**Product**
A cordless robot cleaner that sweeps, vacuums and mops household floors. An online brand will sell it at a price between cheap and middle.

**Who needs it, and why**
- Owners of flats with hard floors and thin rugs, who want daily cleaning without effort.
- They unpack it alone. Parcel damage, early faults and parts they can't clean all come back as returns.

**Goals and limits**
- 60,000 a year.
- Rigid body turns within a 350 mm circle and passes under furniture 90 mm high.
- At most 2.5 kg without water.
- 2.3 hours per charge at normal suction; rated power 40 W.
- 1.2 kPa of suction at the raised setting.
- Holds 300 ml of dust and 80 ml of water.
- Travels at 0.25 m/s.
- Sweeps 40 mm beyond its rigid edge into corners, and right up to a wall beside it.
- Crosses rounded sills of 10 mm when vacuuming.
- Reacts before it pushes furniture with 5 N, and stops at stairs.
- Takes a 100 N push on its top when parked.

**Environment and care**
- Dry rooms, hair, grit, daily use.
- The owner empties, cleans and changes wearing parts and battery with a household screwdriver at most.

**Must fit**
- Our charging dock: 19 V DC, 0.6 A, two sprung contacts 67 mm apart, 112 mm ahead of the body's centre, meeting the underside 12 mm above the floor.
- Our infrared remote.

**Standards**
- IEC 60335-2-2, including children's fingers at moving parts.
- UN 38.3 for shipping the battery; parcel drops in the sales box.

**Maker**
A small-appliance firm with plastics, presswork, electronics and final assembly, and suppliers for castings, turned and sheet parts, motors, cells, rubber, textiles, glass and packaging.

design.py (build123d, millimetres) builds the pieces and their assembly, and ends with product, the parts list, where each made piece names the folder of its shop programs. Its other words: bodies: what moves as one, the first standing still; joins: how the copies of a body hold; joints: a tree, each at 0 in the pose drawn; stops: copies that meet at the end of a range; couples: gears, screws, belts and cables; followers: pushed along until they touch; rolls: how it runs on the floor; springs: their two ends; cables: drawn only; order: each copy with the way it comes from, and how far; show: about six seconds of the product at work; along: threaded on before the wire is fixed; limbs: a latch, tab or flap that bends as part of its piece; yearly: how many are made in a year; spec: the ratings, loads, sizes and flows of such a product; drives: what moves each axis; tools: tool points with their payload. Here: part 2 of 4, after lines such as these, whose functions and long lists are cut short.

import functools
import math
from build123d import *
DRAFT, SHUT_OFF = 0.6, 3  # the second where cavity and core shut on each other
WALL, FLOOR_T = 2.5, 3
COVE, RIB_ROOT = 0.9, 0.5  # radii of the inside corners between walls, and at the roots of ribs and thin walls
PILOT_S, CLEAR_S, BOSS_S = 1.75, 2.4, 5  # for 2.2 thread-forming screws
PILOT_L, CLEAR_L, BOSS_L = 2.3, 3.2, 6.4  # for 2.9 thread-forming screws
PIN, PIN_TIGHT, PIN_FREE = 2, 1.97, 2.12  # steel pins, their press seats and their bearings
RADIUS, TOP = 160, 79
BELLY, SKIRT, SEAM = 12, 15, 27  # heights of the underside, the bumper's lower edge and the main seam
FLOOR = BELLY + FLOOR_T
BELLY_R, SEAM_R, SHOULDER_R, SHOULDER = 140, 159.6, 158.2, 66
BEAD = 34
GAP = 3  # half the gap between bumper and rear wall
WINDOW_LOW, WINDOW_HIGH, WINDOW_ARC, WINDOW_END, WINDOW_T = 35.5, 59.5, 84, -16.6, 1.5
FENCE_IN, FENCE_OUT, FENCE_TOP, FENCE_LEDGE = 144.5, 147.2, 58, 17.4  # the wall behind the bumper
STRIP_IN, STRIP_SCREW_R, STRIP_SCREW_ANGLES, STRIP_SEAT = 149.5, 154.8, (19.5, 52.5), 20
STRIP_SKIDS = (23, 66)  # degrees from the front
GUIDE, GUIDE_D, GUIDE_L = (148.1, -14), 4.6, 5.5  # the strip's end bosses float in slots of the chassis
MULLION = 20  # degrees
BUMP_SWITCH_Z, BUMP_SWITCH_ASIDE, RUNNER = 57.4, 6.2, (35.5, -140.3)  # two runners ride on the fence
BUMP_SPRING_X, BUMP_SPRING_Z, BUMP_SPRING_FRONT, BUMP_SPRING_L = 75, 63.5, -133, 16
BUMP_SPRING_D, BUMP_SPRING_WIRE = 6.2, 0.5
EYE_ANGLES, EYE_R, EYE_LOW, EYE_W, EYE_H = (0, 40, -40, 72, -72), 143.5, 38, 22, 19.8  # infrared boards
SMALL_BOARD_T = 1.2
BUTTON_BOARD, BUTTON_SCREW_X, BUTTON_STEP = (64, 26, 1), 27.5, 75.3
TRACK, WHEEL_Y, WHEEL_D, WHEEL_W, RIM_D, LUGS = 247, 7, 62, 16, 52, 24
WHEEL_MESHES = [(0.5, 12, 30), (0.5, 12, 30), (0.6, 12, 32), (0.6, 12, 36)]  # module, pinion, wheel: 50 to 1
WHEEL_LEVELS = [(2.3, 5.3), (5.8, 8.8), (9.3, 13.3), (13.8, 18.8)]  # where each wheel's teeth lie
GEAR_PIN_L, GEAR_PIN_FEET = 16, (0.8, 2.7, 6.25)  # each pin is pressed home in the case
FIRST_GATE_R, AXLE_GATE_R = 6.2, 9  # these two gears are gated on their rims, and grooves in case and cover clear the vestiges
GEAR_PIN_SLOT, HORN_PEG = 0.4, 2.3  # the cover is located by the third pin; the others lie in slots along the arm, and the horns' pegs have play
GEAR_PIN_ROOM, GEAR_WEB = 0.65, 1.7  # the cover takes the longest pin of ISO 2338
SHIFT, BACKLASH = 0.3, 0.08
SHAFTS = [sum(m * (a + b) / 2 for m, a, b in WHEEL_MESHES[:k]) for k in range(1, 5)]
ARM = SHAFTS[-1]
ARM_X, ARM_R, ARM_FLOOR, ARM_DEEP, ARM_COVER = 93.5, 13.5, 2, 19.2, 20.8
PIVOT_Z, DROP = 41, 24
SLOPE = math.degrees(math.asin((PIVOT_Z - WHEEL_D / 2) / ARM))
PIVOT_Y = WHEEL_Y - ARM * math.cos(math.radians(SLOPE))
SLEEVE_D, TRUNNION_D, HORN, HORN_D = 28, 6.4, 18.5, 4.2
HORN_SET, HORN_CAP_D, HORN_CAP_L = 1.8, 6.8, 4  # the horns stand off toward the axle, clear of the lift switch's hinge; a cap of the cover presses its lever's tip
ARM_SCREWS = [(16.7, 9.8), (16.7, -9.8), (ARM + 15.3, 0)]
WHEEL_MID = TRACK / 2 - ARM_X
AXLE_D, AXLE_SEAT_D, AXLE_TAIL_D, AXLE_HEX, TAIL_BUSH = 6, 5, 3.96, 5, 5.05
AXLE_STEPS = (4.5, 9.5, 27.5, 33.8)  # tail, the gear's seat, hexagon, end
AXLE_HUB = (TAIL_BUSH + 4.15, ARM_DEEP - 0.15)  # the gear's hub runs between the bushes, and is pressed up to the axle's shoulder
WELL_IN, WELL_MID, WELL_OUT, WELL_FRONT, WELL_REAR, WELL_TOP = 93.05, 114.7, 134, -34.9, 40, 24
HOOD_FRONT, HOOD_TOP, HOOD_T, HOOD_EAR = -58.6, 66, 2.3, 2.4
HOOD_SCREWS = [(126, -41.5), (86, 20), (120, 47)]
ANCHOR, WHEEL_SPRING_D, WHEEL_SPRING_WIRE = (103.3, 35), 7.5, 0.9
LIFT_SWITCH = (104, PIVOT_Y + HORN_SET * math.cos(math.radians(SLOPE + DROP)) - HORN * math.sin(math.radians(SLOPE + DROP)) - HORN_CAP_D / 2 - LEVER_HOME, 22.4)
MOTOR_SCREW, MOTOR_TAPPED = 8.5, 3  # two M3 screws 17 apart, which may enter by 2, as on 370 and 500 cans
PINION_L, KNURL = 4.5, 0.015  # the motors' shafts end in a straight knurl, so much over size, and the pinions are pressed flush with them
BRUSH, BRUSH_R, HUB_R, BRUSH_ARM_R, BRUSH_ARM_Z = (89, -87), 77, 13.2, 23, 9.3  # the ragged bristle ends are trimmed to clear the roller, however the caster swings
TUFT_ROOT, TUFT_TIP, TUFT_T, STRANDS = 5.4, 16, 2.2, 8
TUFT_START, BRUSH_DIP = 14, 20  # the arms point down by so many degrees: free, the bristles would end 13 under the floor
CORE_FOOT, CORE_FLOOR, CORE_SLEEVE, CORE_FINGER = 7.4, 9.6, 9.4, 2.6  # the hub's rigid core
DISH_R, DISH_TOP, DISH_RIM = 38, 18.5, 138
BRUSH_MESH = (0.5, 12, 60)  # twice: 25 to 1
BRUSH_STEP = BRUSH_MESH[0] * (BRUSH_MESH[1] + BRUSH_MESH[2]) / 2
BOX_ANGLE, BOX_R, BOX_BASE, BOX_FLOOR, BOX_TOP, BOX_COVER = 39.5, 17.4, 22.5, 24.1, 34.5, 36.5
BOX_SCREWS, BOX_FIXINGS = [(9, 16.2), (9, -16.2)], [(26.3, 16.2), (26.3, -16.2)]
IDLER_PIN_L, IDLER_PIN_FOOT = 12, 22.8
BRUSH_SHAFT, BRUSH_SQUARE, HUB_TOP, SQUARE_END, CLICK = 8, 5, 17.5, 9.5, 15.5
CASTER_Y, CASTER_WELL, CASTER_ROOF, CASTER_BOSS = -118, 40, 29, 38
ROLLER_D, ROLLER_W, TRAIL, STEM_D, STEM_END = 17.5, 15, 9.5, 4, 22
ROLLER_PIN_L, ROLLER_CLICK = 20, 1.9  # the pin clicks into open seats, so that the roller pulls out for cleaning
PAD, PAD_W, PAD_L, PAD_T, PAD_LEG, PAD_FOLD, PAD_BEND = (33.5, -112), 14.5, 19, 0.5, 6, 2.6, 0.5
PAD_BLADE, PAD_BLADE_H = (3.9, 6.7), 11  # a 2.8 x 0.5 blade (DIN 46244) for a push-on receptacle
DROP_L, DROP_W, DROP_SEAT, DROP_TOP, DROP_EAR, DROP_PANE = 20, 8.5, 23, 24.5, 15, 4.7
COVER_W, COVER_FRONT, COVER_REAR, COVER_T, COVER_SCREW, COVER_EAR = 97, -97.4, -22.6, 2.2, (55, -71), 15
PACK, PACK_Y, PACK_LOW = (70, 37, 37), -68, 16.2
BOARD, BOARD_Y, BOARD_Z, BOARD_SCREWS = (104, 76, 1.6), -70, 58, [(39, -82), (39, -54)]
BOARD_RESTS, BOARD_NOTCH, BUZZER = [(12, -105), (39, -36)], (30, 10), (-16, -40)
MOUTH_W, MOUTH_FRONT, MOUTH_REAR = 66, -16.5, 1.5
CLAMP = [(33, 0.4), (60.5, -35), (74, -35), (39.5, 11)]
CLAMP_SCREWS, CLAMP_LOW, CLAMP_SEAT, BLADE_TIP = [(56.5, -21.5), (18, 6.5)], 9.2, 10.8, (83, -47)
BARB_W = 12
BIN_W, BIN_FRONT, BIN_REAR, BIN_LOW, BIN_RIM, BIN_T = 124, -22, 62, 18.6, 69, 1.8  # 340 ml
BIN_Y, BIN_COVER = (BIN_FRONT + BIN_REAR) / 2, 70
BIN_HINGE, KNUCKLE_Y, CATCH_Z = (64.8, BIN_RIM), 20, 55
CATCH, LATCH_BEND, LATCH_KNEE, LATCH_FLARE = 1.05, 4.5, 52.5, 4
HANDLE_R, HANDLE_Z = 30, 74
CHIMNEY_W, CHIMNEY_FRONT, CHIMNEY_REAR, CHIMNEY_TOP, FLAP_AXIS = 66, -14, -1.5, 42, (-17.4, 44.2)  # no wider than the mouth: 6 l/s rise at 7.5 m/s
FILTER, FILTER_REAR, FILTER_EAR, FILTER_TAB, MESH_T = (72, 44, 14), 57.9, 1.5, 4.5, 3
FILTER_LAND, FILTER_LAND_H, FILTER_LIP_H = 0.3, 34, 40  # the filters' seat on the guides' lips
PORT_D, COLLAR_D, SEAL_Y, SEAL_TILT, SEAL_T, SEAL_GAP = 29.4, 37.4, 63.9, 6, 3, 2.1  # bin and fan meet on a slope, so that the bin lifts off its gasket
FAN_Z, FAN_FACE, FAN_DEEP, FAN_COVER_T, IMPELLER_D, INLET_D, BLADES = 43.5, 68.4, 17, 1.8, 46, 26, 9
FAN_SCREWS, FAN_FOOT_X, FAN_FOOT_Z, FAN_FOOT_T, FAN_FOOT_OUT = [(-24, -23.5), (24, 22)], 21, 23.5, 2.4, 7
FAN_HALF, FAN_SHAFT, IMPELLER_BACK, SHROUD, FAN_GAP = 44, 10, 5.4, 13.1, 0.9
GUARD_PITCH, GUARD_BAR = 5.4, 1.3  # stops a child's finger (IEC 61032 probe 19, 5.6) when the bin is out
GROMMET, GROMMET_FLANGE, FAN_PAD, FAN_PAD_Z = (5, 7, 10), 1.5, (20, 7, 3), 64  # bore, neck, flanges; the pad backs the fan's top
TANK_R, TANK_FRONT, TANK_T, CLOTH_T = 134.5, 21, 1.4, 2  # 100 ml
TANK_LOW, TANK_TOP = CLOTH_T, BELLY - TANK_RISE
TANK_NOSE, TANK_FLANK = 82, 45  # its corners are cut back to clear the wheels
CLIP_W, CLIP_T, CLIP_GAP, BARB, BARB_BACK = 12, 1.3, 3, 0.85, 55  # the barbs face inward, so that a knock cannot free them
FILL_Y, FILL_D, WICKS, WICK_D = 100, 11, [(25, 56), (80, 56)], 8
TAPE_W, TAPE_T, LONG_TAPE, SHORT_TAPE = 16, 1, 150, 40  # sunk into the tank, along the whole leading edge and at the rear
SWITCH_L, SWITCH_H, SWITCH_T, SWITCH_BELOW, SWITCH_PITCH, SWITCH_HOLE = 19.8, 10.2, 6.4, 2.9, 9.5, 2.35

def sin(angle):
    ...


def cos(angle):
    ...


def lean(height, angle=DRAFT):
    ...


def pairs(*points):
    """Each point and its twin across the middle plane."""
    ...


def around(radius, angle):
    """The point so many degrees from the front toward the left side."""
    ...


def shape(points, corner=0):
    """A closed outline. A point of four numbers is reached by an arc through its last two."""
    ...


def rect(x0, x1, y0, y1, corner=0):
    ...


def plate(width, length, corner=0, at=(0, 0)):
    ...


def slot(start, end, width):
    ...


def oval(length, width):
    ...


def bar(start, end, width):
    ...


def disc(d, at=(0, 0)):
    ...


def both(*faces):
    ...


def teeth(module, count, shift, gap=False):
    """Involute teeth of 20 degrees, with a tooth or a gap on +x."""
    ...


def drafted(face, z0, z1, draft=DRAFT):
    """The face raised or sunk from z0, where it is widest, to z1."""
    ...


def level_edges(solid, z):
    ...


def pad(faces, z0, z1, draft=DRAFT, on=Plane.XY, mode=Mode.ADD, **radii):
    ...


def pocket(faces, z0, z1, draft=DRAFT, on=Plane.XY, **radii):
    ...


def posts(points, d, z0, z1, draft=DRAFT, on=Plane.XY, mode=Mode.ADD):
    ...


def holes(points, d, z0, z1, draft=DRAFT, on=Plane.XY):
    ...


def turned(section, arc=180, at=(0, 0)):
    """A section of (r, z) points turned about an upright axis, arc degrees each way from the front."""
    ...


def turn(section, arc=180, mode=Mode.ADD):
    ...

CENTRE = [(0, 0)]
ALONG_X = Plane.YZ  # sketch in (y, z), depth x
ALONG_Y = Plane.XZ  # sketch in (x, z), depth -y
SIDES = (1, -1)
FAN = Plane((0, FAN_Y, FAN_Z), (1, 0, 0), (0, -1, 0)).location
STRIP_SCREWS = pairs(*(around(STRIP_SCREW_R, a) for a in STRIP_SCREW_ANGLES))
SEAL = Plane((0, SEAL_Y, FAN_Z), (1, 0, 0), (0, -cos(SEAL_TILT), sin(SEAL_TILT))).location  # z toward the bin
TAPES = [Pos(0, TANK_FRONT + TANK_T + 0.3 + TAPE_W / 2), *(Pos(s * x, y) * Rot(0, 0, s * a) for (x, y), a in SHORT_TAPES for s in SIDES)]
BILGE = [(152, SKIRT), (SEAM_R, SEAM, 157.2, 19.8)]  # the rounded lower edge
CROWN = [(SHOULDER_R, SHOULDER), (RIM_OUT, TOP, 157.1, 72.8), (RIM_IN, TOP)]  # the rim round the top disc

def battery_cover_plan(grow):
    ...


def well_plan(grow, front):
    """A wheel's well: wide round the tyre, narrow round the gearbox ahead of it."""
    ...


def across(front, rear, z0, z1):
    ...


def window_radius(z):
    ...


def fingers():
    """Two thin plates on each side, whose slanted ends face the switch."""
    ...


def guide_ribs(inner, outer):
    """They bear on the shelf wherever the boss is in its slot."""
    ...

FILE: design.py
def make_bumper():
    low, high = window_radius(WINDOW_LOW) - WINDOW_T, window_radius(WINDOW_HIGH) - WINDOW_T
    apertures = turned([(150, EYE_LOW + 1.3), (160, EYE_LOW - 0.3), (160, FENCE_TOP - 0.7), (150, FENCE_TOP - 2.3)], WINDOW_ARC - 4)
    mullions = drafted(plate(9, 60, 0, around(156.5, MULLION)), SEAM, TOP, 0)
    with BuildPart() as bumper:
        turn([(SEAM_R, SEAM), (RADIUS, BEAD), (158.7, BEAD + 1), *CROWN, (155.6, SHOULDER, 154.7, 72.6), (155.9, BEAD), (157.2, BEAD - 3), (157.3, SEAM)], 90)
        pocket(rect(-200, 200, -GAP, 20), 0, TOP, 0)
        turn([(low, WINDOW_LOW), (low + 2.5, WINDOW_LOW - 0.35), (high + 2.5, WINDOW_HIGH + 0.35), (high, WINDOW_HIGH)], WINDOW_ARC, Mode.SUBTRACT)
        add(apertures - mullions - mullions.mirror(Plane.YZ), mode=Mode.SUBTRACT)
        # bosses for the strip; the last pair slides on the chassis
        pad(both(*[slot(around(STRIP_SCREW_R, a), around(STRIP_SCREW_R + 1, a), BOSS_S) for a in STRIP_SCREW_ANGLES]), BEAD, SEAM)
        posts(pairs(GUIDE), BOSS_S + 0.3, BEAD, SEAM + 0.25)
        pad(guide_ribs(1, 1), BEAD, SEAM + 0.25)
        pad(both(bar(GUIDE, (157.6, GUIDE[1]), 2)), BEAD, SEAM + 0.25)
        holes([*STRIP_SCREWS, *pairs(GUIDE)], PILOT_S, SEAM, BEAD)
        # fingers for the switches, runners, and pegs whose webs grip the springs' end coils
        add(fingers())
        pad(both(rect(RUNNER[0] - 2, RUNNER[0] + 2, FENCE_TOP + 0.1, FENCE_TOP + 3.1)), 152.2, -RUNNER[1], on=ALONG_Y)
        posts(pairs((BUMP_SPRING_X, BUMP_SPRING_Z)), 4, 137.6, -BUMP_SPRING_FRONT - 4, on=ALONG_Y)
        web = [(-3.6, -6), (3.6, -2.6), (3.5, 0), (2.49, 0), (2.4, 3), (1, 5.5), (-1, 5.5), (-2.4, 3), (-2.49, 0), (-3.5, 0)]
        pad(both(Pos(BUMP_SPRING_X, BUMP_SPRING_FRONT) * shape(web)), BUMP_SPRING_Z - 0.8, BUMP_SPRING_Z + 0.8, 0)
    return bumper.part


def make_window():
    low, high, end = WINDOW_LOW + 0.05, WINDOW_HIGH - 0.05, WINDOW_END - 0.4
    corner = lambda z, behind, y: Vector(math.sqrt((window_radius(z) - behind) ** 2 - y**2), y, z)
    foot, top, heel = corner(low, 0, end + lean(high - low)), corner(high, WINDOW_T, end), corner(low, WINDOW_T, end - lean(high - low))
    facet = Plane((foot + top) / 2, x_dir=top - foot, z_dir=(top - heel).cross(foot - heel)).location * drafted(plate(30, 6), 0, 3, 0)
    with BuildPart() as window:
        turn([(window_radius(low), low), (window_radius(high), high), (window_radius(high) - WINDOW_T, high), (window_radius(low) - WINDOW_T, low)], WINDOW_ARC + 1)
        pocket(rect(-200, 200, end, 20), high, low)
        add([facet, facet.mirror(Plane.YZ)], mode=Mode.SUBTRACT)  # the mould parts on a diagonal of each end, and the half behind it leans the other way
    return window.part


STRIP_INSIDE = [(157.4, SEAM), (151.6, SKIRT + 2, 155.6, 21), (STRIP_IN + lean(2, SHUT_OFF), SKIRT + 2), (STRIP_IN, SKIRT)]


def strip_skin():
    return turned([(0, SKIRT), *BILGE, (0, SEAM)])


def make_bumper_strip():
    screws = [*STRIP_SCREWS, *pairs(GUIDE)]
    with BuildPart() as strip:
        turn([*BILGE, *STRIP_INSIDE], 90)
        pocket(rect(-200, 200, -GAP - 0.2, 20), SKIRT, SEAM)
        turn([(146.3, SKIRT), (STRIP_IN + 1, SKIRT), (STRIP_IN + 1, SKIRT + 2), (146.3, SKIRT + 2)], 6.5)  # tongue under the chassis
        pocket(both(rect(4.8, 6.3, -151.4, -140)), SKIRT + 2, SKIRT, 0)
        posts(STRIP_SCREWS, 6.8, SKIRT, SEAM)
        posts(pairs(GUIDE), 6.8, SKIRT, SEAM - WALL - 0.25)
        pad(guide_ribs(0.8, 1.7), SKIRT, SEAM - WALL - 0.25)
        add(strip_skin(), mode=Mode.INTERSECT)
        pad(both(*[bar(*(around(STRIP_IN + 1.3, a + t) for t in (-0.5, 4)), 1.8) for a in STRIP_SKIDS]), SKIRT, SKIRT - 1.5, 15)
        posts(pairs(GUIDE), GUIDE_D, SEAM - WALL - 0.25, SEAM + 0.25, 0)
        holes(screws, 4.7, SKIRT, STRIP_SEAT)
        holes(screws, CLEAR_S + 0.1, SEAM + 0.25, STRIP_SEAT)
    return strip.part


def make_battery_cover():
    ledge, ears = BELLY + COVER_T, pairs(COVER_SCREW)
    with BuildPart() as cover:
        pad(battery_cover_plan(0), ledge, BELLY)
        posts(ears, 9.2, ledge, ledge + 2.2)
        pad([bar((-38, PACK_Y + s * 17), (38, PACK_Y + s * 17), 1.4) for s in SIDES], ledge, PACK_LOW - 0.4)
        holes(ears, 6.4, BELLY, ledge + 0.4)
        holes(ears, CLEAR_L, ledge + 2.2, ledge, 0)
    return cover.part


# ---- Wheel modules
def horns():
    return [(HORN_SET, s * HORN) for s in SIDES]


def make_pinion():
    module, count, _ = WHEEL_MESHES[0]
    with BuildPart() as pinion:
        pad(teeth(module, count, SHIFT), 0, PINION_L, 0)
        holes(CENTRE, PIN, 0, PINION_L, 0)
    return pinion.part


def compound_gear(stage):
    """The wheel of one mesh and the pinion of the next."""
    (module, _, count), (next_module, next_count, _) = WHEEL_MESHES[stage:stage + 2]
    (low, high), top = WHEEL_LEVELS[stage], WHEEL_LEVELS[stage + 1][1] + 0.25
    with BuildPart() as gear:
        pad(teeth(module, count, -SHIFT, gap=True), low, high, 0)
        pad(teeth(next_module, next_count, SHIFT), high, top, 0)
        holes(CENTRE, module * (count - 7.2), low, high - GEAR_WEB, 6)  # the pin's boss stands in this recess
        holes(CENTRE, PIN_FREE + 2 * lean(top - low), low, top)
    return gear.part


def make_first_gear():
    return compound_gear(0)


def make_second_gear():
    return compound_gear(1)


def make_third_gear():
    return compound_gear(2)


def make_axle_gear():
    (module, _, count), (low, high) = WHEEL_MESHES[3], WHEEL_LEVELS[3]
    with BuildPart() as gear:
        pad(teeth(module, count, -SHIFT, gap=True), low, high, 0)
        posts(CENTRE, 9.4, high, AXLE_HUB[1], 0)
        posts(CENTRE, 8, low, AXLE_HUB[0])
        for face, web in ((low, low + 1.5), (high, high - 1.5)):
            turn([(5, face), (8.2, face), (8, web), (5.2, web)], mode=Mode.SUBTRACT)
        holes(CENTRE, AXLE_SEAT_D + 0.15, AXLE_HUB[0], low)
        holes(CENTRE, AXLE_SEAT_D - 0.06, low, AXLE_HUB[1], 0)
        holes(CENTRE, AXLE_SEAT_D + 0.5, AXLE_HUB[1], high - 0.1, 40)
    return gear.part


def gate_groove(r, at, face, deep):
    return turned([(r - 1.3, face), (r + 1.3, face), (r + 0.8, face + deep), (r - 0.8, face + deep)], at=at)


def make_gear_case():
    pins = [(s, 0) for s in SHAFTS[:3]]
    with BuildPart() as case:
        pad(slot((0, 0), (ARM, 0), 2 * ARM_R), 0, ARM_DEEP)
        pocket(slot((0, 0), (ARM, 0), 2 * ARM_R - 3.4), ARM_DEEP, ARM_FLOOR, end=COVE)
        holes([(0, s * MOTOR_SCREW) for s in SIDES], 5.9, ARM_FLOOR + COVE, ARM_FLOOR)  # seats for the motor's screws
        add(gate_groove(FIRST_GATE_R, pins[0], ARM_FLOOR, -0.4), mode=Mode.SUBTRACT)
        # the motor's sleeve is the inner pivot
        turn([(12.3 - COVE, 0), (12.3, -COVE, 12.3 - 0.29 * COVE, -0.29 * COVE), (12.4, -9), (SLEEVE_D / 2 - 0.1, -9), (SLEEVE_D / 2, -0.4), (15.5, -0.4), (15.5, 1.4), (12.3, 1.4)])
        holes(CENTRE, 6.6, ARM_FLOOR, 0, 0)
        holes([(0, s * MOTOR_SCREW) for s in SIDES], 3.2, ARM_FLOOR, 0, 0)
        # one horn takes the spring, the other works the lift switch
        pad([slot((HORN_SET, s * 15), (HORN_SET, s * HORN), 4.8) for s in SIDES], 0, 2.6)
        posts(horns(), HORN_D, 2.6, ARM_DEEP)
        pad([bar((HORN_SET, s * (ARM_R - 1)), (HORN_SET, s * (HORN - 1)), 2) for s in SIDES], 0, 8)
        posts(horns(), HORN_PEG, ARM_DEEP, ARM_COVER, 1.5)
        posts(ARM_SCREWS, BOSS_S - 0.2, 0, ARM_DEEP)
        holes(ARM_SCREWS, PILOT_S, ARM_DEEP, 10.4)
        holes(ARM_SCREWS, 2.4, 0, 9)
        for pin, foot, (_, high) in zip(pins, GEAR_PIN_FEET, WHEEL_LEVELS):
            top = high - GEAR_WEB - 0.15
            posts([pin], 4.6, ARM_FLOOR, top)
            holes([pin], PIN_TIGHT, foot + 2.8, foot, 0)
            if top > foot + 2.8:  # above its grip the seat only steadies the pin
                holes([pin], PIN_TIGHT + 2 * lean(top - foot - 2.8) + 0.002, top, foot + 2.8)
            holes([pin], PIN + 0.3, top, top - 0.3, 30)
            if foot > ARM_FLOOR:
                holes([pin], 2.2, 0, foot - 1.2, 1)
        pad(disc(11.2, (ARM, 0)), ARM_FLOOR, TAIL_BUSH + 4, 1.5, root=COVE)
        holes([(ARM, 0)], 8.8, TAIL_BUSH + 4, TAIL_BUSH + 2.8, 15)
        holes([(ARM, 0)], 7.94, TAIL_BUSH + 2.8, TAIL_BUSH, 0)
        holes([(ARM, 0)], 6.2, TAIL_BUSH, ARM_FLOOR, 2)
    return case.part


def make_gear_cover():
    axle = [(ARM, 0)]
    with BuildPart() as cover:
        lugs = [slot(*horns(), HORN_CAP_D), Pos(HORN_SET, 0) * shape([(10, 0), (2.2, HORN), (-2.2, HORN), (-10, 0), (-2.2, -HORN), (2.2, -HORN)])]
        pad([slot((0, 0), (ARM, 0), 2 * ARM_R - 0.4), *lugs, disc(BOSS_S + 0.2, ARM_SCREWS[2])], ARM_DEEP, ARM_COVER, 0)
        posts(horns(), HORN_CAP_D, ARM_DEEP, ARM_DEEP - HORN_CAP_L)
        holes(horns(), HORN_D + 0.3, ARM_DEEP - HORN_CAP_L, ARM_DEEP)
        posts(CENTRE, 12, ARM_COVER, ARM_COVER + 0.4, 0)
        posts(CENTRE, TRUNNION_D, ARM_COVER, ARM_COVER + 4.5)
        holes(CENTRE, 3.2, ARM_DEEP, ARM_COVER + 3)
        posts(axle, 13.6, ARM_COVER, ARM_DEEP + 7)
        add(turned([(10.2, ARM_COVER), (11.6, ARM_COVER), (11.5, ARM_COVER + 3.6), (10.3, ARM_COVER + 3.6)], at=axle[0]))  # labyrinth against hair
        add(gate_groove(AXLE_GATE_R, axle[0], ARM_DEEP, 0.5), mode=Mode.SUBTRACT)
        holes(axle, 10.1, ARM_DEEP, ARM_DEEP + 3.1)
        holes(axle, 9.94, ARM_DEEP + 3.1, ARM_DEEP + 6, 0)
        holes(axle, AXLE_D + 1, ARM_DEEP + 6, ARM_DEEP + 7, 0)
        ends = [foot + GEAR_PIN_L + GEAR_PIN_ROOM for foot in GEAR_PIN_FEET]
        seat = lambda k, d: Pos(SHAFTS[k], 0) * (oval(d + GEAR_PIN_SLOT, d) if k < 2 else disc(d))
        for shaft, (_, high) in zip(SHAFTS[:2], WHEEL_LEVELS[1:]):
            posts([(shaft, 0)], 4.6 + GEAR_PIN_SLOT, ARM_DEEP, high + 0.4)
        holes([(SHAFTS[0], 0)], 2.2, ARM_COVER, ends[0] + 1.2, 1)
        pad(slot((SHAFTS[2], 0), (SHAFTS[2] + 1.2, 0), 5), ARM_COVER, ends[2] + 1.2)
        for k, (end, (_, high)) in enumerate(zip(ends, WHEEL_LEVELS[1:])):
            pocket(seat(k, PIN + 0.02 + 2 * lean(end - high)), high, end)
            pocket(seat(k, PIN + 0.7), high + 0.4, high + 0.9, 35)
        holes(horns(), 2.7, ARM_DEEP, ARM_COVER, 0)
        holes(ARM_SCREWS, CLEAR_S, ARM_DEEP, ARM_COVER, 0)
    return cover.part


def hexagon(across):
    return shape([(across / math.sqrt(3) * cos(a), across / math.sqrt(3) * sin(a)) for a in range(0, 360, 60)])


def make_axle():
    tail, shoulder, neck, end = AXLE_STEPS
    with BuildPart() as axle:
        turn([(0, tail), (AXLE_TAIL_D / 2 - 0.3, tail), (AXLE_TAIL_D / 2, tail + 0.3), (AXLE_TAIL_D / 2, shoulder), (AXLE_SEAT_D / 2 - 0.3, shoulder), (AXLE_SEAT_D / 2, shoulder + 0.3),
              (AXLE_SEAT_D / 2, AXLE_HUB[1]), (AXLE_D / 2 - 0.02, AXLE_HUB[1]), (AXLE_D / 2 - 0.02, neck), (0, neck)])
        pad(hexagon(AXLE_HEX), neck, end, 0)
        turn([(0, end), (1.5, end), (1.5, end - 7.2), (1.25, end - 7.2), (1.25, end - 9), (0, end - 9.7)], mode=Mode.SUBTRACT)  # M3
    return axle.part


def make_wheel_hub():
    inner, outer, (_, _, neck, web) = WHEEL_MID - WHEEL_W / 2, WHEEL_MID + WHEEL_W / 2, AXLE_STEPS
    rim = RIM_D / 2
    with BuildPart() as hub:
        turn([(1.6, web), (rim - 1.8, web), (rim - 1.6, inner), (rim - 0.2, inner), (rim, web), (rim, web + 1.8), (rim - 0.05, outer), (rim - 1.7, outer), (rim - 1.8, web + 1.8), (1.6, web + 1.8)])
        turn([(7.6, web), (7.8, inner + 0.4), (9, inner + 0.4), (9.2, web)])  # labyrinth ring
        posts(CENTRE, 9.2, web, neck + 0.2)
        pad([Rot(0, 0, a) * rect(8.6, rim - 1, -0.65, 0.65) for a in range(0, 360, 60)], web, web - 6)
        turn([(4, web + 1.8), (4.1, outer), (5.3, outer), (5.4, web + 1.8)])
        within = lambda edge: 3 < math.hypot((edge @ 0.5).X, (edge @ 0.5).Y) < rim - 1
        rib_ends = hub.edges().filter_by(within).filter_by_position(Axis.Z, web - 3.5, web - 2.5).filter_by(lambda edge: 5.5 < edge.length < 6.5 and math.hypot((edge @ 0.5).X, (edge @ 0.5).Y) > 6)
        fillet(level_edges(hub, web).filter_by(within) + rib_ends, RIB_ROOT)
        fillet(level_edges(hub, web + 1.8).filter_by(within), COVE)
        pocket(hexagon(AXLE_HEX + 0.15), neck + 0.2, web)
    return hub.part


def make_tyre():
    inner, outer, web = WHEEL_MID - WHEEL_W / 2, WHEEL_MID + WHEEL_W / 2, AXLE_STEPS[3]
    rim, tread = RIM_D / 2, WHEEL_D / 2
    groove = shape([(tread - 1.6, -1.1), (tread + 1, -1.9), (tread + 1, 1.9), (tread - 1.6, 1.1)])
    with BuildPart() as tyre:
        turn([(rim - 0.2, inner), (tread - 1, inner), (tread - 0.15, inner + 1), (tread, WHEEL_MID - 1), (tread, WHEEL_MID + 1), (tread - 0.15, outer - 1), (tread - 1, outer),
              (rim - 0.05, outer), (rim, web + 1.8), (rim, web)])
        for side, face in zip(SIDES, (outer, inner)):
            pocket([Rot(0, 0, (k + side / 4) * 360 / LUGS) * groove for k in range(LUGS)], face, WHEEL_MID + side)
    return tyre.part


def hood_notches():
    """Room for the lift switch, the chassis' saddles and the arm's pivots. Their sides lean, as the core shuts on the cavity there."""
    with BuildPart() as room:
        pad(rect(WELL_MID - 2, WELL_MID + 6, PIVOT_Y - 10.3, WELL_FRONT), WELL_TOP, PIVOT_Z, SHUT_OFF)
        add(across(HOOD_FRONT, WELL_FRONT - 1.8, WELL_TOP, PIVOT_Z), mode=Mode.INTERSECT)
        pad(rect(WELL_IN - 5, WELL_IN + 2, PIVOT_Y - 18.3, PIVOT_Y + 18.3), WELL_TOP, PIVOT_Z, SHUT_OFF)
        pad(rect(WELL_IN - 6, WELL_MID + 3.5, HOOD_FRONT - 5, PIVOT_Y), WELL_TOP, LIFT_SWITCH[2] + SWITCH_T, SHUT_OFF)  # bears on the lift switch
        posts([(PIVOT_Y, PIVOT_Z)], SLEEVE_D + 0.2, WELL_IN - 6, WELL_IN + 1, 0, ALONG_X)
        posts([(PIVOT_Y, PIVOT_Z)], TRUNNION_D + 0.2, WELL_MID - 1, WELL_MID + 6, 0, ALONG_X)
        pad(rect(WELL_IN - 4.8, WELL_MID + 5.3, HOOD_FRONT - 6, WELL_REAR), WELL_TOP, HOOD_TOP, SHUT_OFF, mode=Mode.INTERSECT)
    return room.part

def wheel_hood():
    """Closes a wheel's well and holds its arm's pivots down."""
    roof, stop_y = HOOD_TOP - 2, WHEEL_Y - 1
    stop = PIVOT_Z - (stop_y - PIVOT_Y) * sin(SLOPE) / cos(SLOPE) + ARM_R / cos(SLOPE)
    reach = [(0, 3.5), (3.5, 0), (0, -3.5)]
    with BuildPart() as hood:
        pad(well_plan(0.4 + HOOD_T, HOOD_FRONT - HOOD_T - 0.4), WELL_TOP, HOOD_TOP)
        pad([slot(p, (p[0] + dx, p[1] + dy), 7.4) for p, (dx, dy) in zip(HOOD_SCREWS, reach)], WELL_TOP, WELL_TOP + HOOD_EAR)
        pocket(well_plan(0.4, HOOD_FRONT - 0.4), WELL_TOP, roof, end=0.75)
        add(hood_notches(), mode=Mode.SUBTRACT)
        pad(rect(WELL_IN - 1, WELL_IN + 4, stop_y - lean(roof - stop), stop_y + 2), roof, stop)  # the arm's upper stop
        pocket(rect(ANCHOR[0] - 4, ANCHOR[0] + 4, PIVOT_Y, PIVOT_Y + 30, 2), HOOD_TOP, roof, 0)  # shows whether the spring is hooked
        holes([ANCHOR], 3.5, HOOD_TOP, roof, 0)
        holes(HOOD_SCREWS, CLEAR_L, WELL_TOP + HOOD_EAR, WELL_TOP, 0)
    return hood.part


def make_left_hood():
    return wheel_hood()


def make_right_hood():
    with BuildPart() as hood:
        add(wheel_hood())
        mirror(about=Plane.YZ, mode=Mode.REPLACE)
    return hood.part


def coil(d, wire, length):
    with BuildPart() as spring:
        posts(CENTRE, d, 0, length, 0)
        holes(CENTRE, d - 2 * wire, 0, length, 0)
    return spring.part


# The wheel spring's hooks bear on the far sides of horn and anchor, and its lengths are taken inside them
HORN_TOP = (PIVOT_Y + HORN_SET * cos(SLOPE) + HORN * sin(SLOPE) - 2.05, PIVOT_Z - HORN_SET * sin(SLOPE) + HORN * cos(SLOPE))
WHEEL_SPRING_L = round(ANCHOR[1] + 1.75 - HORN_TOP[0], 1)


def make_wheel_spring():
    return coil(WHEEL_SPRING_D, WHEEL_SPRING_WIRE, WHEEL_SPRING_L)


def make_bumper_spring():
    return coil(BUMP_SPRING_D, BUMP_SPRING_WIRE, BUMP_SPRING_L)


# ---- Side brushes
def box_plan(grow):
    return slot((0, 0), (2 * BRUSH_STEP, 0), 2 * (BOX_R + grow))


def make_brush_case():
    with BuildPart() as case:
        pad(box_plan(0), BOX_BASE, BOX_TOP)
        pocket(box_plan(-1.45), BOX_TOP, BOX_FLOOR, end=0.6)
        posts([*BOX_SCREWS, *BOX_FIXINGS], BOSS_S - 0.1, BOX_BASE, BOX_TOP)
        posts(CENTRE, 11.05, BOX_BASE, DISH_TOP)
        posts([(BRUSH_STEP, 0)], 5, BOX_BASE - 0.9, BOX_FLOOR + 0.2, 0)
        holes(CENTRE, BRUSH_SHAFT + 0.15, BOX_FLOOR, DISH_TOP)
        holes([(BRUSH_STEP, 0)], PIN + 0.05, BOX_FLOOR + 0.2, IDLER_PIN_FOOT - 0.15, 0)
        holes(BOX_SCREWS, PILOT_S, BOX_TOP, BOX_BASE)
        holes(BOX_FIXINGS, CLEAR_S + 0.15, BOX_TOP, BOX_BASE)
    return case.part


def make_brush_cover():
    motor = 2 * BRUSH_STEP
    with BuildPart() as cover:
        pad([box_plan(-0.1), *[disc(BOSS_S - 0.2, p) for p in (*BOX_SCREWS, *BOX_FIXINGS)]], BOX_TOP, BOX_COVER, 0)
        posts(CENTRE, 3.6, BOX_TOP, BOX_FLOOR + 1)  # journal for the brush gear
        posts([(BRUSH_STEP, 0)], 5, BOX_TOP, BOX_FLOOR + 7.7)
        holes([(BRUSH_STEP, 0)], PIN_TIGHT, BOX_FLOOR + 7.7, IDLER_PIN_FOOT + IDLER_PIN_L, 0)
        holes([(motor, 0)], 6.6, BOX_COVER, BOX_TOP, 0)
        holes([(motor, s * MOTOR_SCREW) for s in SIDES], 3.2, BOX_COVER, BOX_TOP, 0)
        holes([*BOX_SCREWS, *BOX_FIXINGS], CLEAR_S, BOX_COVER, BOX_TOP, 0)
    return cover.part


def make_idler_gear():
    module, small, large = BRUSH_MESH
    low, step, high = BOX_FLOOR + 0.3, BOX_FLOOR + 4.5, BOX_FLOOR + 7.5
    with BuildPart() as gear:
        pad(teeth(module, small, SHIFT), low, step, 0)
        pad(teeth(module, large, -SHIFT, gap=True), step, high, 0)
        turn([(2.6, high), (12.8, high), (12.6, high - 1.4), (2.8, high - 1.4)], mode=Mode.SUBTRACT)
        holes(CENTRE, PIN_FREE + 2 * lean(high - low), high, low)
    return gear.part


def click_ridges(grow):
    """Ridges in the hub's core, and grooves across two flats of the shaft."""
    x = BRUSH_SQUARE / 2
    return both(shape([(x + 0.2, CLICK - 0.9 - grow), (x + 0.2, CLICK + 0.9 + grow), (x - 0.45, CLICK + 0.25 + grow), (x - 0.45, CLICK - 0.25 - grow)]))


def make_brush_gear():
    module, _, large = BRUSH_MESH
    low, high = BOX_FLOOR + 0.5, BOX_FLOOR + 4
    with BuildPart() as gear:
        pad(teeth(module, large, -SHIFT, gap=True), low, high, 0)
        turn([(3.8, high), (12.8, high), (12.6, high - 1.8), (4, high - 1.8)], mode=Mode.SUBTRACT)
        pad([Rot(0, 0, a) * rect(3, 13, -0.6, 0.6) for a in (0, 120, 240)], low + 1, high - 0.2)
        posts(CENTRE, 10.4, low, BOX_FLOOR, 0)
        posts(CENTRE, BRUSH_SHAFT, BOX_FLOOR, HUB_TOP)
        pad(plate(BRUSH_SQUARE, BRUSH_SQUARE, 0.5), HUB_TOP, SQUARE_END)
        pocket(click_ridges(0.05), -4, 4, 0, ALONG_Y)
        holes(CENTRE, 3.65, high, HUB_TOP + 1.5)
        holes(CENTRE, 2, HUB_TOP + 1.5, SQUARE_END)
    return gear.part


def arm_level(r):
    return BRUSH_ARM_Z - (r - HUB_R) * math.tan(math.radians(BRUSH_DIP))


def along_arms(section, start, end):
    """A section of (y, z) about each arm's middle line, from one radius to another."""
    run = Solid.extrude(Pos(start, 0, arm_level(start)) * (ALONG_X * section), (end - start, 0, arm_level(end) - arm_level(start)))
    return [Rot(0, 0, a) * run for a in (0, 120, 240)]


def tuft_roots(reach):
    return along_arms(plate(TUFT_ROOT, TUFT_T), TUFT_START, reach)


def under_ridges():
    """For the pin that forms the ridges' undersides; its flanks lean where it shuts on the square pin."""
    flanks = drafted(plate(CORE_SLEEVE, CORE_FINGER + 2 * lean(CLICK - CORE_FOOT, SHUT_OFF)), CORE_FOOT, CLICK, SHUT_OFF)
    return drafted(plate(BRUSH_SQUARE + 0.25, CORE_SLEEVE), CORE_FOOT, CLICK) & flanks


@functools.cache
def make_brush_core():
    """Two jaws take the torque, two fingers click into the shaft, and three wings lie in the rubber."""
    half, root = CORE_FINGER / 2, CORE_FLOOR + 0.2
    with BuildPart() as core:
        posts(CENTRE, CORE_SLEEVE, CORE_FOOT, HUB_TOP)
        pad([Rot(0, 0, a) * rect(3, 9.6, -1.6, 1.6, 0.6) for a in (60, 180, 300)], CORE_FOOT, CORE_FOOT + 1.2)
        pocket(plate(BRUSH_SQUARE + 0.1, BRUSH_SQUARE + 0.1), HUB_TOP, CORE_FOOT)
        add(under_ridges(), mode=Mode.SUBTRACT)
        pocket([plate(12, 1.1, 0, (0, s * (half + 0.5))) for s in SIDES], HUB_TOP, root)
        pocket(both(rect(BRUSH_SQUARE / 2 + 1.1, 6, -half - 0.5, half + 0.5)), HUB_TOP, root)
        pad(click_ridges(0), 0.1 - half, half - 0.1, 0, ALONG_Y)
    return core.part


def make_brush_hub():
    with BuildPart() as hub:
        turn([(0, 5.2), (4.4, 5.2), (4.8, 5.9), (5.4, 5.9), (5.8, 5.3), (HUB_R, BRUSH_ARM_Z, 9.8, 6.4), (HUB_R - 0.2, HUB_TOP), (HUB_R - 1.6, HUB_TOP), (HUB_R - 1.8, CORE_FLOOR + 0.5),
              (HUB_R - 2.3, CORE_FLOOR), (4, CORE_FLOOR), (4, CORE_FOOT), (0, CORE_FOOT)])
        add(along_arms(chevron([(3.55, -2.2), (3.7, 0), (3.55, 2.2)]), HUB_R - 1.6, BRUSH_ARM_R))
        add([make_brush_core(), *tuft_roots(BRUSH_ARM_R + 1)], mode=Mode.SUBTRACT)
    return hub.part


def make_tuft():
    """A straight bundle of filaments that leaves its arm downward, as the floor bends it up."""
    root, bend = arm_level(TUFT_START) - TUFT_T / 2, BRUSH_ARM_R + 0.5
    low = arm_level(bend) - TUFT_T / 2
    flat = bend + low / math.tan(math.radians(BRUSH_DIP / 2))
    middle = (bend + flat) / 2
    spread = math.degrees(math.atan((TUFT_TIP - TUFT_ROOT) / 2 / (BRUSH_R - bend)))
    apex = bend - TUFT_ROOT / 2 / math.tan(math.radians(spread))
    with BuildPart() as tuft:
        pad(shape([(TUFT_START, root), (bend, low), (flat, 0, middle, low / 4), (BRUSH_R, 0), (BRUSH_R, TUFT_T + 0.4), (flat, TUFT_T), (bend, low + TUFT_T, middle, low / 4 + TUFT_T), (TUFT_START, root + TUFT_T)]),
            -TUFT_TIP, TUFT_TIP, 0, ALONG_Y)
        pad(shape([(TUFT_START, -TUFT_ROOT / 2), (bend, -TUFT_ROOT / 2), (BRUSH_R - 0.4, -TUFT_TIP / 2), (BRUSH_R - 0.4, TUFT_TIP / 2, BRUSH_R, 0), (bend, TUFT_ROOT / 2), (TUFT_START, TUFT_ROOT / 2)]),
            -1, 20, 0, mode=Mode.INTERSECT)
        pocket([Pos(apex, 0) * Rot(0, 0, spread * (2 * k / STRANDS - 1)) * shape([(44, -0.05), (100, -0.2), (100, 0.2), (44, 0.05)]) for k in range(1, STRANDS)], -1, 20, 0)
    return tuft.part


# ---- Caster
def make_caster_fork():
    half, top, axle, end = ROLLER_W / 2 + 0.4, CASTER_ROOF - 2, ROLLER_D / 2, ROLLER_PIN_L / 2 + 0.3
    with BuildPart() as room:
        pad(disc(33.2), top, 7.5, 1, end=9.5)
        pocket(rect(-half - 2, half + 2, -25, 5.2, 2), 5, ROLLER_D + 2.8)
        fillet(room.edges(Select.NEW), 0.7)
        pocket(disc(8.2), ROLLER_D + 2.8, top, root=0.8)
    with BuildPart() as fork:
        turn([(0, 5.5), (9, 5.5), (18.3, 16, 15.5, 9.3), (18.5, top), (0, top)])
        pad([plate(4.6, 6.8, 1.2, at) for at in pairs((half + 1.3, -TRAIL))], 13, 5.5)
        add(room.part, mode=Mode.SUBTRACT)
        posts(CENTRE, 8.06, top, CASTER_ROOF)
        pocket(rect(-half - 0.1, half + 0.1, -25, 3.2, 1.2), 5, ROLLER_D + 0.8, end=COVE)
        holes(CENTRE, STEM_D - 0.06, CASTER_ROOF, STEM_END, 0)  # the stem bottoms here, which leaves it its float
        holes(CENTRE, STEM_D + 0.5, CASTER_ROOF, CASTER_ROOF - 0.5, 30)
        holes([(-TRAIL, axle)], PIN, -end, end, 0, ALONG_X)
        pocket(Pos(-TRAIL, axle) * chevron([(ROLLER_CLICK / 2, 0), (ROLLER_CLICK / 2, -1), (PIN, -4)]), -end, end, 0, ALONG_X)
    return fork.part


def make_caster_roller():
    half, r = ROLLER_W / 2, ROLLER_D / 2
    with BuildPart() as roller:
        turn([(PIN_FREE / 2, 0), (PIN_FREE / 2 + 0.08, half), (2.6, half), (2.7, 1), (r - 2.4, 1), (r - 2.3, half), (r - 1.1, half), (r, 0, r - 0.3, half / 2)])
        mirror(about=Plane.XY)
    return roller.part


def make_caster_stem():
    r, head = STEM_D / 2, CASTER_BOSS + 0.3
    with BuildPart() as stem:
        turn([(0, STEM_END), (r - 0.4, STEM_END), (r, STEM_END + 0.6), (r, head), (3.5, head), (3.5, head + 1.1), (3.2, head + 1.4), (0, head + 1.4)])
    return stem.part


# ---- Charging pads and drop sensors
def charging_pad(folded):
    """The face lies on z = 0; two legs pass through the floor and are folded over on it, and a blade stands beside the front one."""
    t, r, out, top = PAD_T, PAD_BEND, PAD_L / 2, FLOOR_T - 0.5 + PAD_T
    k = 1 - math.sqrt(0.5)
    corner = [(out - r - t, 0), (out, r + t, out - k * (r + t), k * (r + t))]
    back = [(out - t, r + t), (out - r - t, t, out - t - k * r, t + k * r)]
    if folded:
        leg = [(out, top - 0.1), (out + 0.1, top, out + 0.1 * k, top - 0.1 * k), (out + PAD_FOLD, top), (out + PAD_FOLD, top + t), (out + 0.1, top + t), (out - t, top - 0.1, out - t + k * (t + 0.1), top + t - k * (t + 0.1))]
    else:
        leg = [(x, top + PAD_FOLD - 0.2 + math.pi / 2 * (0.1 + t / 2)) for x in (out, out - t)]
    with BuildPart() as contact:
        pad(both(shape([(0, 0), *corner, *leg, *back, (0, t)])), -PAD_LEG / 2, PAD_LEG / 2, 0, ALONG_X)
        pad(shape([(0, 0), *corner, (out, PAD_BLADE_H), (out - t, PAD_BLADE_H), *back, (0, t)]).mirror(Plane.YZ), *PAD_BLADE, 0, ALONG_X)
        pad(plate(PAD_W, PAD_L - 2 * (r + t), 0.5), 0, t, 0)
    return contact.part


def make_charging_pad():
    return charging_pad(True)


def drop_plan():
    return rect(-DROP_L / 2 - 0.6, DROP_EAR + 3.6, -DROP_W / 2 - 0.5, DROP_W / 2 + 0.5, 2.5)


def make_drop_housing():
    with BuildPart() as housing:
        pad(plate(DROP_L, DROP_W, 0.9), DROP_SEAT, BELLY)
        pad(drop_plan(), DROP_SEAT, DROP_TOP)
        pocket([plate(8.2, DROP_W - 2.2, 0.5, p) for p in pairs((DROP_PANE, 0))], DROP_TOP, BELLY + 1)
        pocket([plate(6, 4.2, 0.3, p) for p in pairs((DROP_PANE, 0))], BELLY + 1, BELLY, 0)
        holes([(DROP_EAR, 0)], CLEAR_S, DROP_TOP, DROP_SEAT, 0)
    return housing.part


def make_drop_pane():
    with BuildPart() as pane:
        pad(plate(7.6, 5.7, 0.8), 0, 0.5, 0)
    return pane.part


# ---- Boards
def board(outline, thickness, screws=()):
    with BuildPart() as bare:
        pad(outline, 0, thickness, 0)
        if screws:
            holes(screws, CLEAR_S, 0, thickness, 0)
    return bare.part


MAIN_HOLES = [(x, y - BOARD_Y) for x, y in pairs(*BOARD_SCREWS)]


def main_plan():
    x, y, (inner, wide), middle = BOARD[0] / 2, BOARD[1] / 2, BOARD_NOTCH, PACK_Y - BOARD_Y
    return shape([(-x, -y), (x, -y), (x, middle - wide / 2), (inner, middle - wide / 2), (inner, middle + wide / 2), (x, middle + wide / 2), (x, y), (-x, y)], 1.5)


def make_main_board():
    return board(main_plan(), BOARD[2], MAIN_HOLES)


def make_button_board():
    return board(plate(*BUTTON_BOARD[:2], 2), BUTTON_BOARD[2], pairs((BUTTON_SCREW_X, 0)))


def make_drop_board():
    return board(drop_plan(), SMALL_BOARD_T, [(DROP_EAR, 0)])


def make_infrared_board():
    return board(plate(EYE_W, EYE_H, 1), SMALL_BOARD_T)


# ---- Air path: mouth, bin, filters, fan
def mouth_plan(grow, corner):
    return rect(-MOUTH_W / 2 - grow, MOUTH_W / 2 + grow, MOUTH_FRONT - grow, MOUTH_REAR + grow, corner)


def make_mouth():
    with BuildPart() as mouth:
        pad(mouth_plan(0, 3.2), BELLY, BELLY - 1)
        pad(mouth_plan(-1.25, 1.95), BELLY, FLOOR, 0)
        pad(mouth_plan(-1.25, 1.95), FLOOR, FLOOR + 2.5, 3)
        for face, way in ((MOUTH_FRONT + 1.25, -1), (MOUTH_REAR - 1.25, 1)):  # barbs on the long sides, which bow inward
            pad(shape([(face - way * 0.4, FLOOR), (face + way * 0.5, FLOOR), (face + way * 0.5, FLOOR + 0.4), (face - way * 0.4, FLOOR + 2.3)]), -BARB_W / 2, BARB_W / 2, 0, ALONG_X)
        pocket(mouth_plan(-2.45, 1), BELLY - 1, FLOOR + 2.5)
    return mouth.part


def chevron(half, corner=0):
    return shape([*half, *[(-x, y) for x, y in reversed(half)]], corner)


def make_scraper_clamp():
    with BuildPart() as clamp:
        pad(chevron(CLAMP, 1.5), BELLY - 1, CLAMP_LOW)
        posts(pairs(*CLAMP_SCREWS), 6.8, BELLY - 1, BELLY)
        holes(pairs(*CLAMP_SCREWS), 4.6, CLAMP_LOW, CLAMP_SEAT)
        holes(pairs(*CLAMP_SCREWS), CLEAR_S, BELLY, CLAMP_SEAT, 0)
    return clamp.part


def make_scraper():
    (_, _, (tip_x, tip_y), (knee_x, knee_y)), (end_x, end_y) = CLAMP, BLADE_TIP
    with BuildPart() as scraper:
        pad(chevron([(knee_x + 0.1, knee_y + 0.2), (end_x + 0.25, end_y), (end_x + 2.2, end_y), (knee_x + 0.9, knee_y + 1.75)]), BELLY - 1, 0.8)
        pocket(shape([(knee_y, 0), (knee_y, 0.8), (tip_y, 8.4), (end_y - 1, 10), (end_y - 1, 0)]), -100, 100, 0, ALONG_X)  # the wings rise over the brushes
        pad(chevron([(34.5, 2), (62, tip_y + 1), (tip_x - 0.5, tip_y + 1), (end_x + 0.25, end_y), (end_x + 2.2, end_y), (knee_x + 0.9, knee_y + 1.75)]), BELLY - 1, BELLY, 0)
        holes(pairs(*CLAMP_SCREWS), 6.9, BELLY, BELLY - 1, 0)
    return scraper.part


def bin_plan(grow):
    return rect(-BIN_W / 2 - grow, BIN_W / 2 + grow, BIN_FRONT - grow, BIN_REAR + grow, 6 + grow)


def port(d, y0, y1, draft=DRAFT):
    """A round of the air way between bin and fan, from one y to another."""
    return ALONG_Y.location * drafted(disc(d, (0, FAN_Z)), -y0, -y1, draft)


def beyond_seal(gap, way):
    return SEAL * drafted(plate(100, 100), -gap, -gap - way * 20, 0)


def bin_outlet():
    return port(PORT_D + 0.2, BIN_REAR + 10, BIN_REAR - 3)


def make_bin():
    floor, guide, front = BIN_LOW + BIN_T, FILTER[0] / 2 + 0.1, FILTER_REAR - FILTER[2] - MESH_T - FILTER_LAND
    half, (x, z), key = CHIMNEY_W / 2, BIN_HINGE, FILTER_REAR - FILTER[2]
    with BuildPart() as box:
        pad(bin_plan(0), BIN_RIM, BIN_LOW, end=COVE + BIN_T)  # its round foot leads it into its well
        pocket(bin_plan(-BIN_T), BIN_RIM, floor, end=COVE)
        # the chimney keeps dirt from falling back into the mouth
        pad(rect(-half - 2, half + 2, BIN_FRONT + BIN_T, CHIMNEY_REAR + 2), floor, CHIMNEY_TOP, root=COVE)
        pocket(rect(-half, half, BIN_FRONT + BIN_T + 0.4, CHIMNEY_FRONT - 1.5, 1.3), CHIMNEY_TOP, floor, end=COVE)
        pocket(rect(-half, half, CHIMNEY_FRONT, CHIMNEY_REAR, 1.3), CHIMNEY_TOP, floor)
        pad(both(rect(half + 1, half + 4.2, BIN_FRONT + 1, FLAP_AXIS[0] + 3.5)), floor, CHIMNEY_TOP)
        fillet(box.edges(Select.NEW).filter_by(lambda edge: edge.length > 20), RIB_ROOT)
        pad(both(rect(half + 2.15, half + 3.95, BIN_FRONT + 1, FLAP_AXIS[0] + 3.2)), CHIMNEY_TOP, FLAP_AXIS[1] + 3)
        pocket(rect(1.5 - half, half - 1.5, CHIMNEY_FRONT + 0.3, CHIMNEY_REAR - 0.3, 2), floor, BIN_LOW, 0)
        holes([FLAP_AXIS], PIN_TIGHT, -BIN_W, BIN_W, 0, ALONG_X)
        # guides for the filters, grooved for the ears that key the pleated one; the outlet and its collar
        groove = [(guide, key + 1.9), (guide + FILTER_EAR + 0.1, key + 1.9), (guide + FILTER_EAR + 0.1, key - 0.2), (guide, key - 0.2)]
        back = [(guide + FILTER_EAR + 2.2, front - 2.1), (guide + FILTER_EAR + 2.2, key + 4), (guide + 2.1, key + 4), (guide + 2.1, BIN_REAR - 1)]
        pad(both(shape([(guide, BIN_REAR - 1), *groove, (guide, front), (guide - 3, front), (guide - 3, front - 2.1), *back])), floor, floor + FILTER_LIP_H)
        on_floor = level_edges(box, floor).filter_by(lambda edge: guide - 4 < abs((edge @ 0.5).X) < guide + 5 and front - 3 < (edge @ 0.5).Y < BIN_REAR - 3)
        fillet(box.edges(Select.NEW).filter_by(lambda edge: edge.length > 20) + on_floor.filter_by(lambda edge: edge.length > 5), RIB_ROOT)
        # a land on each lip, without draft and with a ramp at its top, presses the filters' gasket evenly on the rear wall
        land = Pos(front, floor) * shape([(-0.8, 0), (FILTER_LAND, 0), (FILTER_LAND, FILTER_LAND_H), (-0.8, FILTER_LIP_H - 0.1)])
        for side in SIDES:
            pad(land, side * (guide - 2.5), side * (guide + 0.8), 0, ALONG_X)
        add(port(COLLAR_D, BIN_REAR - 1, BIN_REAR + 6) - beyond_seal(0, 1))
        add(bin_outlet(), mode=Mode.SUBTRACT)
        # hinge and catch
        for y in (BIN_Y + s * KNUCKLE_Y for s in SIDES):
            pad(shape([(BIN_W / 2 - 1, z - 3), (x + 1.2, z - 2), (x - 1.2, z + 2, x + 2, z + 1.2), (BIN_W / 2 + 0.3, z), (BIN_W / 2 - 1, z)]), -y - 1.5, -y + 1.5, 0, ALONG_Y)
        holes([BIN_HINGE], PIN_TIGHT, -BIN_REAR, -BIN_FRONT, 0, ALONG_Y)
        pad(shape([(0.5 - BIN_W / 2, CATCH_Z), (-BIN_W / 2 - CATCH, CATCH_Z), (-BIN_W / 2 - CATCH, CATCH_Z + 0.5), (0.5 - BIN_W / 2, CATCH_Z + 3.3)]), -BIN_Y - 3, -BIN_Y + 3, 0, ALONG_Y)
    return box.part


def make_bin_cover():
    top, (x, z), tab = BIN_COVER + BIN_T, BIN_HINGE, -BIN_W / 2 - 0.2
    lugs = both(plate(3, 5.6, 0, (HANDLE_R + 4.2, BIN_Y)))
    with BuildPart() as cover:
        pad(bin_plan(0), top, BIN_COVER, 0)
        for y in (BIN_Y + s * KNUCKLE_Y + t * 3.2 for s in SIDES for t in SIDES):
            pad(shape([(BIN_W / 2 - 1, top), (BIN_W / 2 - 1, BIN_COVER), (x - 2.4, BIN_COVER), (x - 2.4, z), (x + 2.4, z, x, z - 2.4), (x + 2.4, BIN_COVER), (x, z + 2.5, x + 1.4, z + 2.1), (BIN_W / 2, top)]), -y - 1.5, -y + 1.5, 0, ALONG_Y)
        holes([BIN_HINGE], PIN_FREE, -BIN_REAR, -BIN_FRONT, 0, ALONG_Y)
        pad(rect(tab - 1.6, tab + 1, BIN_Y - 6, BIN_Y + 6), top, BIN_COVER, 0)
        pad(rect(tab - 1.6, tab + 0.1, BIN_Y - 6, BIN_Y + 6), BIN_COVER, LATCH_KNEE)  # latch, flared for a fingertip
        pad(Pos(tab, LATCH_KNEE) * shape([(-0.1, 0), (-1.2, 0.8), (-LATCH_FLARE - 1.1, 0.9 - LATCH_FLARE), (-LATCH_FLARE - 0.1, -LATCH_FLARE)]), -BIN_Y - 5.8, -BIN_Y + 5.8, 0, ALONG_Y)
        pocket(plate(7, 4, 0, (BIN_Y, CATCH_Z + 1.95)), tab - 2, tab + 1, 0, ALONG_X)
        pad(lugs, top, HANDLE_Z + 2.2)
        holes([(BIN_Y, HANDLE_Z)], PIN_TIGHT, -BIN_W, BIN_W, 0, ALONG_X)
        pad(both(bar((24, FILTER_REAR - FILTER[2] - MESH_T), (24, FILTER_REAR - 1), 1.4)), BIN_COVER, BIN_LOW + BIN_T + FILTER[1] + 0.2)  # hold the filters down
    return cover.part


def make_bin_handle():
    r = HANDLE_R
    with BuildPart() as handle:
        pad(shape([(r + 2.5, 0), (r + 2.5, 6), (-r - 2.5, 6, 0, r + 8.5), (-r - 2.5, 0), (2.5 - r, 0), (2.5 - r, 6), (r - 2.5, 6, 0, r + 3.5), (r - 2.5, 0)]), -2.2, 0.8, 0)
        pad(rect(-8, 8, r + 6, r + 11.5, 1.5), -0.6, 0.8, 0)  # lip for a finger
        for side in SIDES:
            posts(CENTRE, 4.3, side * (r - 2.5), side * (r + 2.5), 0, ALONG_X)
        holes(CENTRE, PIN_FREE, -2 * r, 2 * r, 0, ALONG_X)
    return handle.part


def make_flap():
    half, seat = CHIMNEY_W / 2 + 2, CHIMNEY_TOP - FLAP_AXIS[1]
    with BuildPart() as flap:
        pad(rect(-half, half, 0, CHIMNEY_REAR + 2 - FLAP_AXIS[0], 0.5), seat, seat + 1.1, 0)
        for side in SIDES:  # knuckles, each with a finger that stops on the bin's wall
            pad(shape([(0, seat, seat, 0), (2.3, seat), (2.25, 0), (1.8, 3.3), (0.6, 3.3), (-1.3, 1.8)]), side * (half - 3), side * half, 0, ALONG_X)
        holes(CENTRE, PIN_FREE + 0.1, -2 * half, 2 * half, 0, ALONG_X)
    return flap.part


def make_filter_frame():
    """Drawn with z from its sealing face toward the dirt."""
    w, h, deep = FILTER
    with BuildPart() as frame:
        pad(plate(w, h, 2), deep, 0)
        pad(plate(w + 2 * FILTER_EAR, h - 6, 0.5), deep, deep - 1.5)  # ears: back to front, it doesn't go in
        pocket(plate(w - 3, h - 3, 1), deep, 1.5, end=0.7)
        pocket(plate(w - 10, h - 10, 1.5), 1.5, 0, 0)
        pad(rect(-14, 14, h / 2 - 1, h / 2 + FILTER_TAB, 0.5), deep, deep - 1.8)  # pull tab, with a lip
        pad(rect(-13, 13, h / 2 + FILTER_TAB - 1.5, h / 2 + FILTER_TAB - 0.1), deep, deep - 4.5)
    return frame.part


def make_filter_pleats():
    w, h, deep = FILTER
    half, folds = w / 2 - 1.75, 22
    crease = [(-half + k * half / folds, deep - 1.2 if k % 2 else 1.9) for k in range(2 * folds + 1)]
    with BuildPart() as pleats:
        pad(shape([*crease, *[(x, z + 1.1) for x, z in reversed(crease)]]), 1.75 - h / 2, h / 2 - 1.75, 0, ALONG_Y)
    return pleats.part


def make_mesh_frame():
    w, h, _ = FILTER
    with BuildPart() as frame:
        pad(plate(w, h, 2), 0, MESH_T)
        pocket([plate(20, 17, 1.5, (i * 22, j * 9.5)) for i in (-1, 0, 1) for j in SIDES], MESH_T, 0)
        pocket(plate(w - 3, h - 3, 1), 0, 0.4, 0)
    return frame.part


def make_mesh():
    with BuildPart() as mesh:
        pad(plate(FILTER[0] - 3.4, FILTER[1] - 3.4, 1), 0.1, 0.4, 0)
    return mesh.part


def scroll(grow, end):
    """Two spirals, which open from 1.2 at their tongues to 3.3 and 4.5, each with an outlet into the exhaust duct."""
    at = lambda r, a: ((r + grow) * cos(a), (r + grow) * sin(a))
    tongue = (IMPELLER_D / 2 + 0.3 + 0.65 * grow, 6 + grow)
    return shape([(end, -27.3 - grow), (end, tongue[1]), tongue, (*at(26.1, 90), *at(25.2, 50)), (-end, 26.1 + grow), (-end, -tongue[1]), (-tongue[0], -tongue[1]), (*at(27.3, 270), *at(25.8, 230))])


def make_fan_housing():
    foot = FAN_FOOT_Z - FAN_Z
    with BuildPart() as housing:
        pad(scroll(1.45, FAN_HALF), 0, FAN_DEEP)
        posts(FAN_SCREWS, BOSS_S + 0.4, 0, 8)
        pad([bar(p, (0.77 * p[0], 0.77 * p[1]), 1.6) for p in FAN_SCREWS], 0, 7)
        pocket(scroll(0.15, FAN_HALF + 2), FAN_DEEP, 2)
        pad(both(plate(GROMMET[2] + 2, FAN_FOOT_T + 0.14, 0, (FAN_FOOT_X, foot + FAN_FOOT_T / 2))), 0.5, -FAN_FOOT_OUT - 4.5)
        pocket(both(slot((FAN_FOOT_X, -FAN_FOOT_OUT), (FAN_FOOT_X, -20), GROMMET[1])), -foot - 3, -foot + 1, 0, ALONG_Y)  # the grommets slide in
        holes(FAN_SCREWS, CLEAR_S + 0.1, 8, 0)
        holes(CENTRE, 8.1, 2, 0, 0)
        holes(pairs((MOTOR_SCREW, 0)), 3.2, 2, 0, 0)
    return housing.part


def make_fan_cover():
    top, nose = FAN_DEEP + FAN_COVER_T, INLET_D / 2 + 1.3
    collar = port(COLLAR_D, FAN_FACE, BIN_REAR) - port(PORT_D + 0.2, BIN_REAR - 1, FAN_FACE + 1) - beyond_seal(SEAL_GAP, -1)
    with BuildPart() as cover:
        pad(rect(-FAN_HALF, FAN_HALF, -28.6, 27.5, 1.5), top, FAN_DEEP)
        posts(FAN_SCREWS, BOSS_S, FAN_DEEP, 8)
        holes(FAN_SCREWS, PILOT_S, 8, FAN_DEEP)
        holes(CENTRE, INLET_D + 2, top, FAN_DEEP, 30)
        pad([plate(GUARD_BAR, INLET_D + 3, 0, p) for p in pairs((GUARD_PITCH / 2, 0), (1.5 * GUARD_PITCH, 0))], top, FAN_DEEP)
        add(FAN.inverse() * collar)
        turn([(nose + 0.6, FAN_DEEP), (nose + 0.65, SHROUD + 1.2 + FAN_GAP), (nose + 1.75, SHROUD + 1.2 + FAN_GAP), (nose + 1.8, FAN_DEEP)])  # seals round the shroud's nose
    return cover.part


def make_impeller():
    at, r, web = lambda r, a: (r * cos(a), r * sin(a)), IMPELLER_D / 2, IMPELLER_BACK + 1.2
    with BuildSketch() as blade:
        SlotArc(Edge.make_three_point_arc(at(INLET_D / 2 + 1.2, 0), at(18.3, -25), at(r - 1.1, -43)), 1.5)
    with BuildPart() as impeller:
        # the shaft bottoms in the bore, which sets both gaps
        turn([(1.75, 3), (3.3, 3), (3.4, IMPELLER_BACK), (r, IMPELLER_BACK), (r, web), (6.5, web), (2.9, FAN_SHAFT, 4, web + 1.1), (1.6, FAN_SHAFT + 1.3), (0, FAN_SHAFT + 1.3),
              (0, FAN_SHAFT), (1.49, FAN_SHAFT), (1.49, 3.4)])
        pad([Rot(0, 0, k * 360 / BLADES) * blade.face() for k in range(BLADES)], web, SHROUD, 1)
    return impeller.part


def make_impeller_shroud():
    r = INLET_D / 2
    with BuildPart() as shroud:
        turn([(r, SHROUD), (IMPELLER_D / 2, SHROUD), (IMPELLER_D / 2, SHROUD + 1.2), (r + 1.3, SHROUD + 1.2), (r + 1.2, FAN_DEEP - FAN_GAP), (r, FAN_DEEP - FAN_GAP)])
        turn([(r - 0.5, SHROUD - 0.8), (r + 0.2, SHROUD - 0.8), (r + 0.42, SHROUD), (r, SHROUD + 1), (r - 0.5, SHROUD)])  # spigot that centres it between the blades
    return shroud.part


# ---- Water tank
def tank_plan(grow):
    flank = math.sqrt(TANK_R**2 - TANK_FLANK**2)
    outline = shape([(-TANK_NOSE, TANK_FRONT), (TANK_NOSE, TANK_FRONT), (flank, TANK_FLANK), (-flank, TANK_FLANK, 0, TANK_R)], 10)
    return Face(outline.outer_wire().offset_2d(grow)) if grow else outline


def filler_plan(grow):
    """The recess for the cap, its tab and a fingernail."""
    with BuildSketch() as plan:
        add([disc(FILL_D + 7 + 2 * grow, (0, FILL_Y)), slot((0, FILL_Y), (17, FILL_Y), 10 + 2 * grow)])
    return plan.face()


def tape_plans(grow):
    return [at * plate((SHORT_TAPE if k else LONG_TAPE) + 2 * grow, TAPE_W + 2 * grow, 2 + grow) for k, at in enumerate(TAPES)]


def clip_window(x, y, way, top):
    """Under each barb, for the steel that forms it; its three free sides lean, as it shuts on the core there."""
    plan = lambda half, back, front: rect(x - half, x + half, *sorted((y + way * back, y - way * front)))
    return drafted(plan(CLIP_W / 4 + 0.85, CLIP_T, CLIP_GAP - 0.6), TANK_LOW, top, SHUT_OFF) & drafted(plan(CLIP_W / 2, 0.31, CLIP_GAP), TANK_LOW, top)
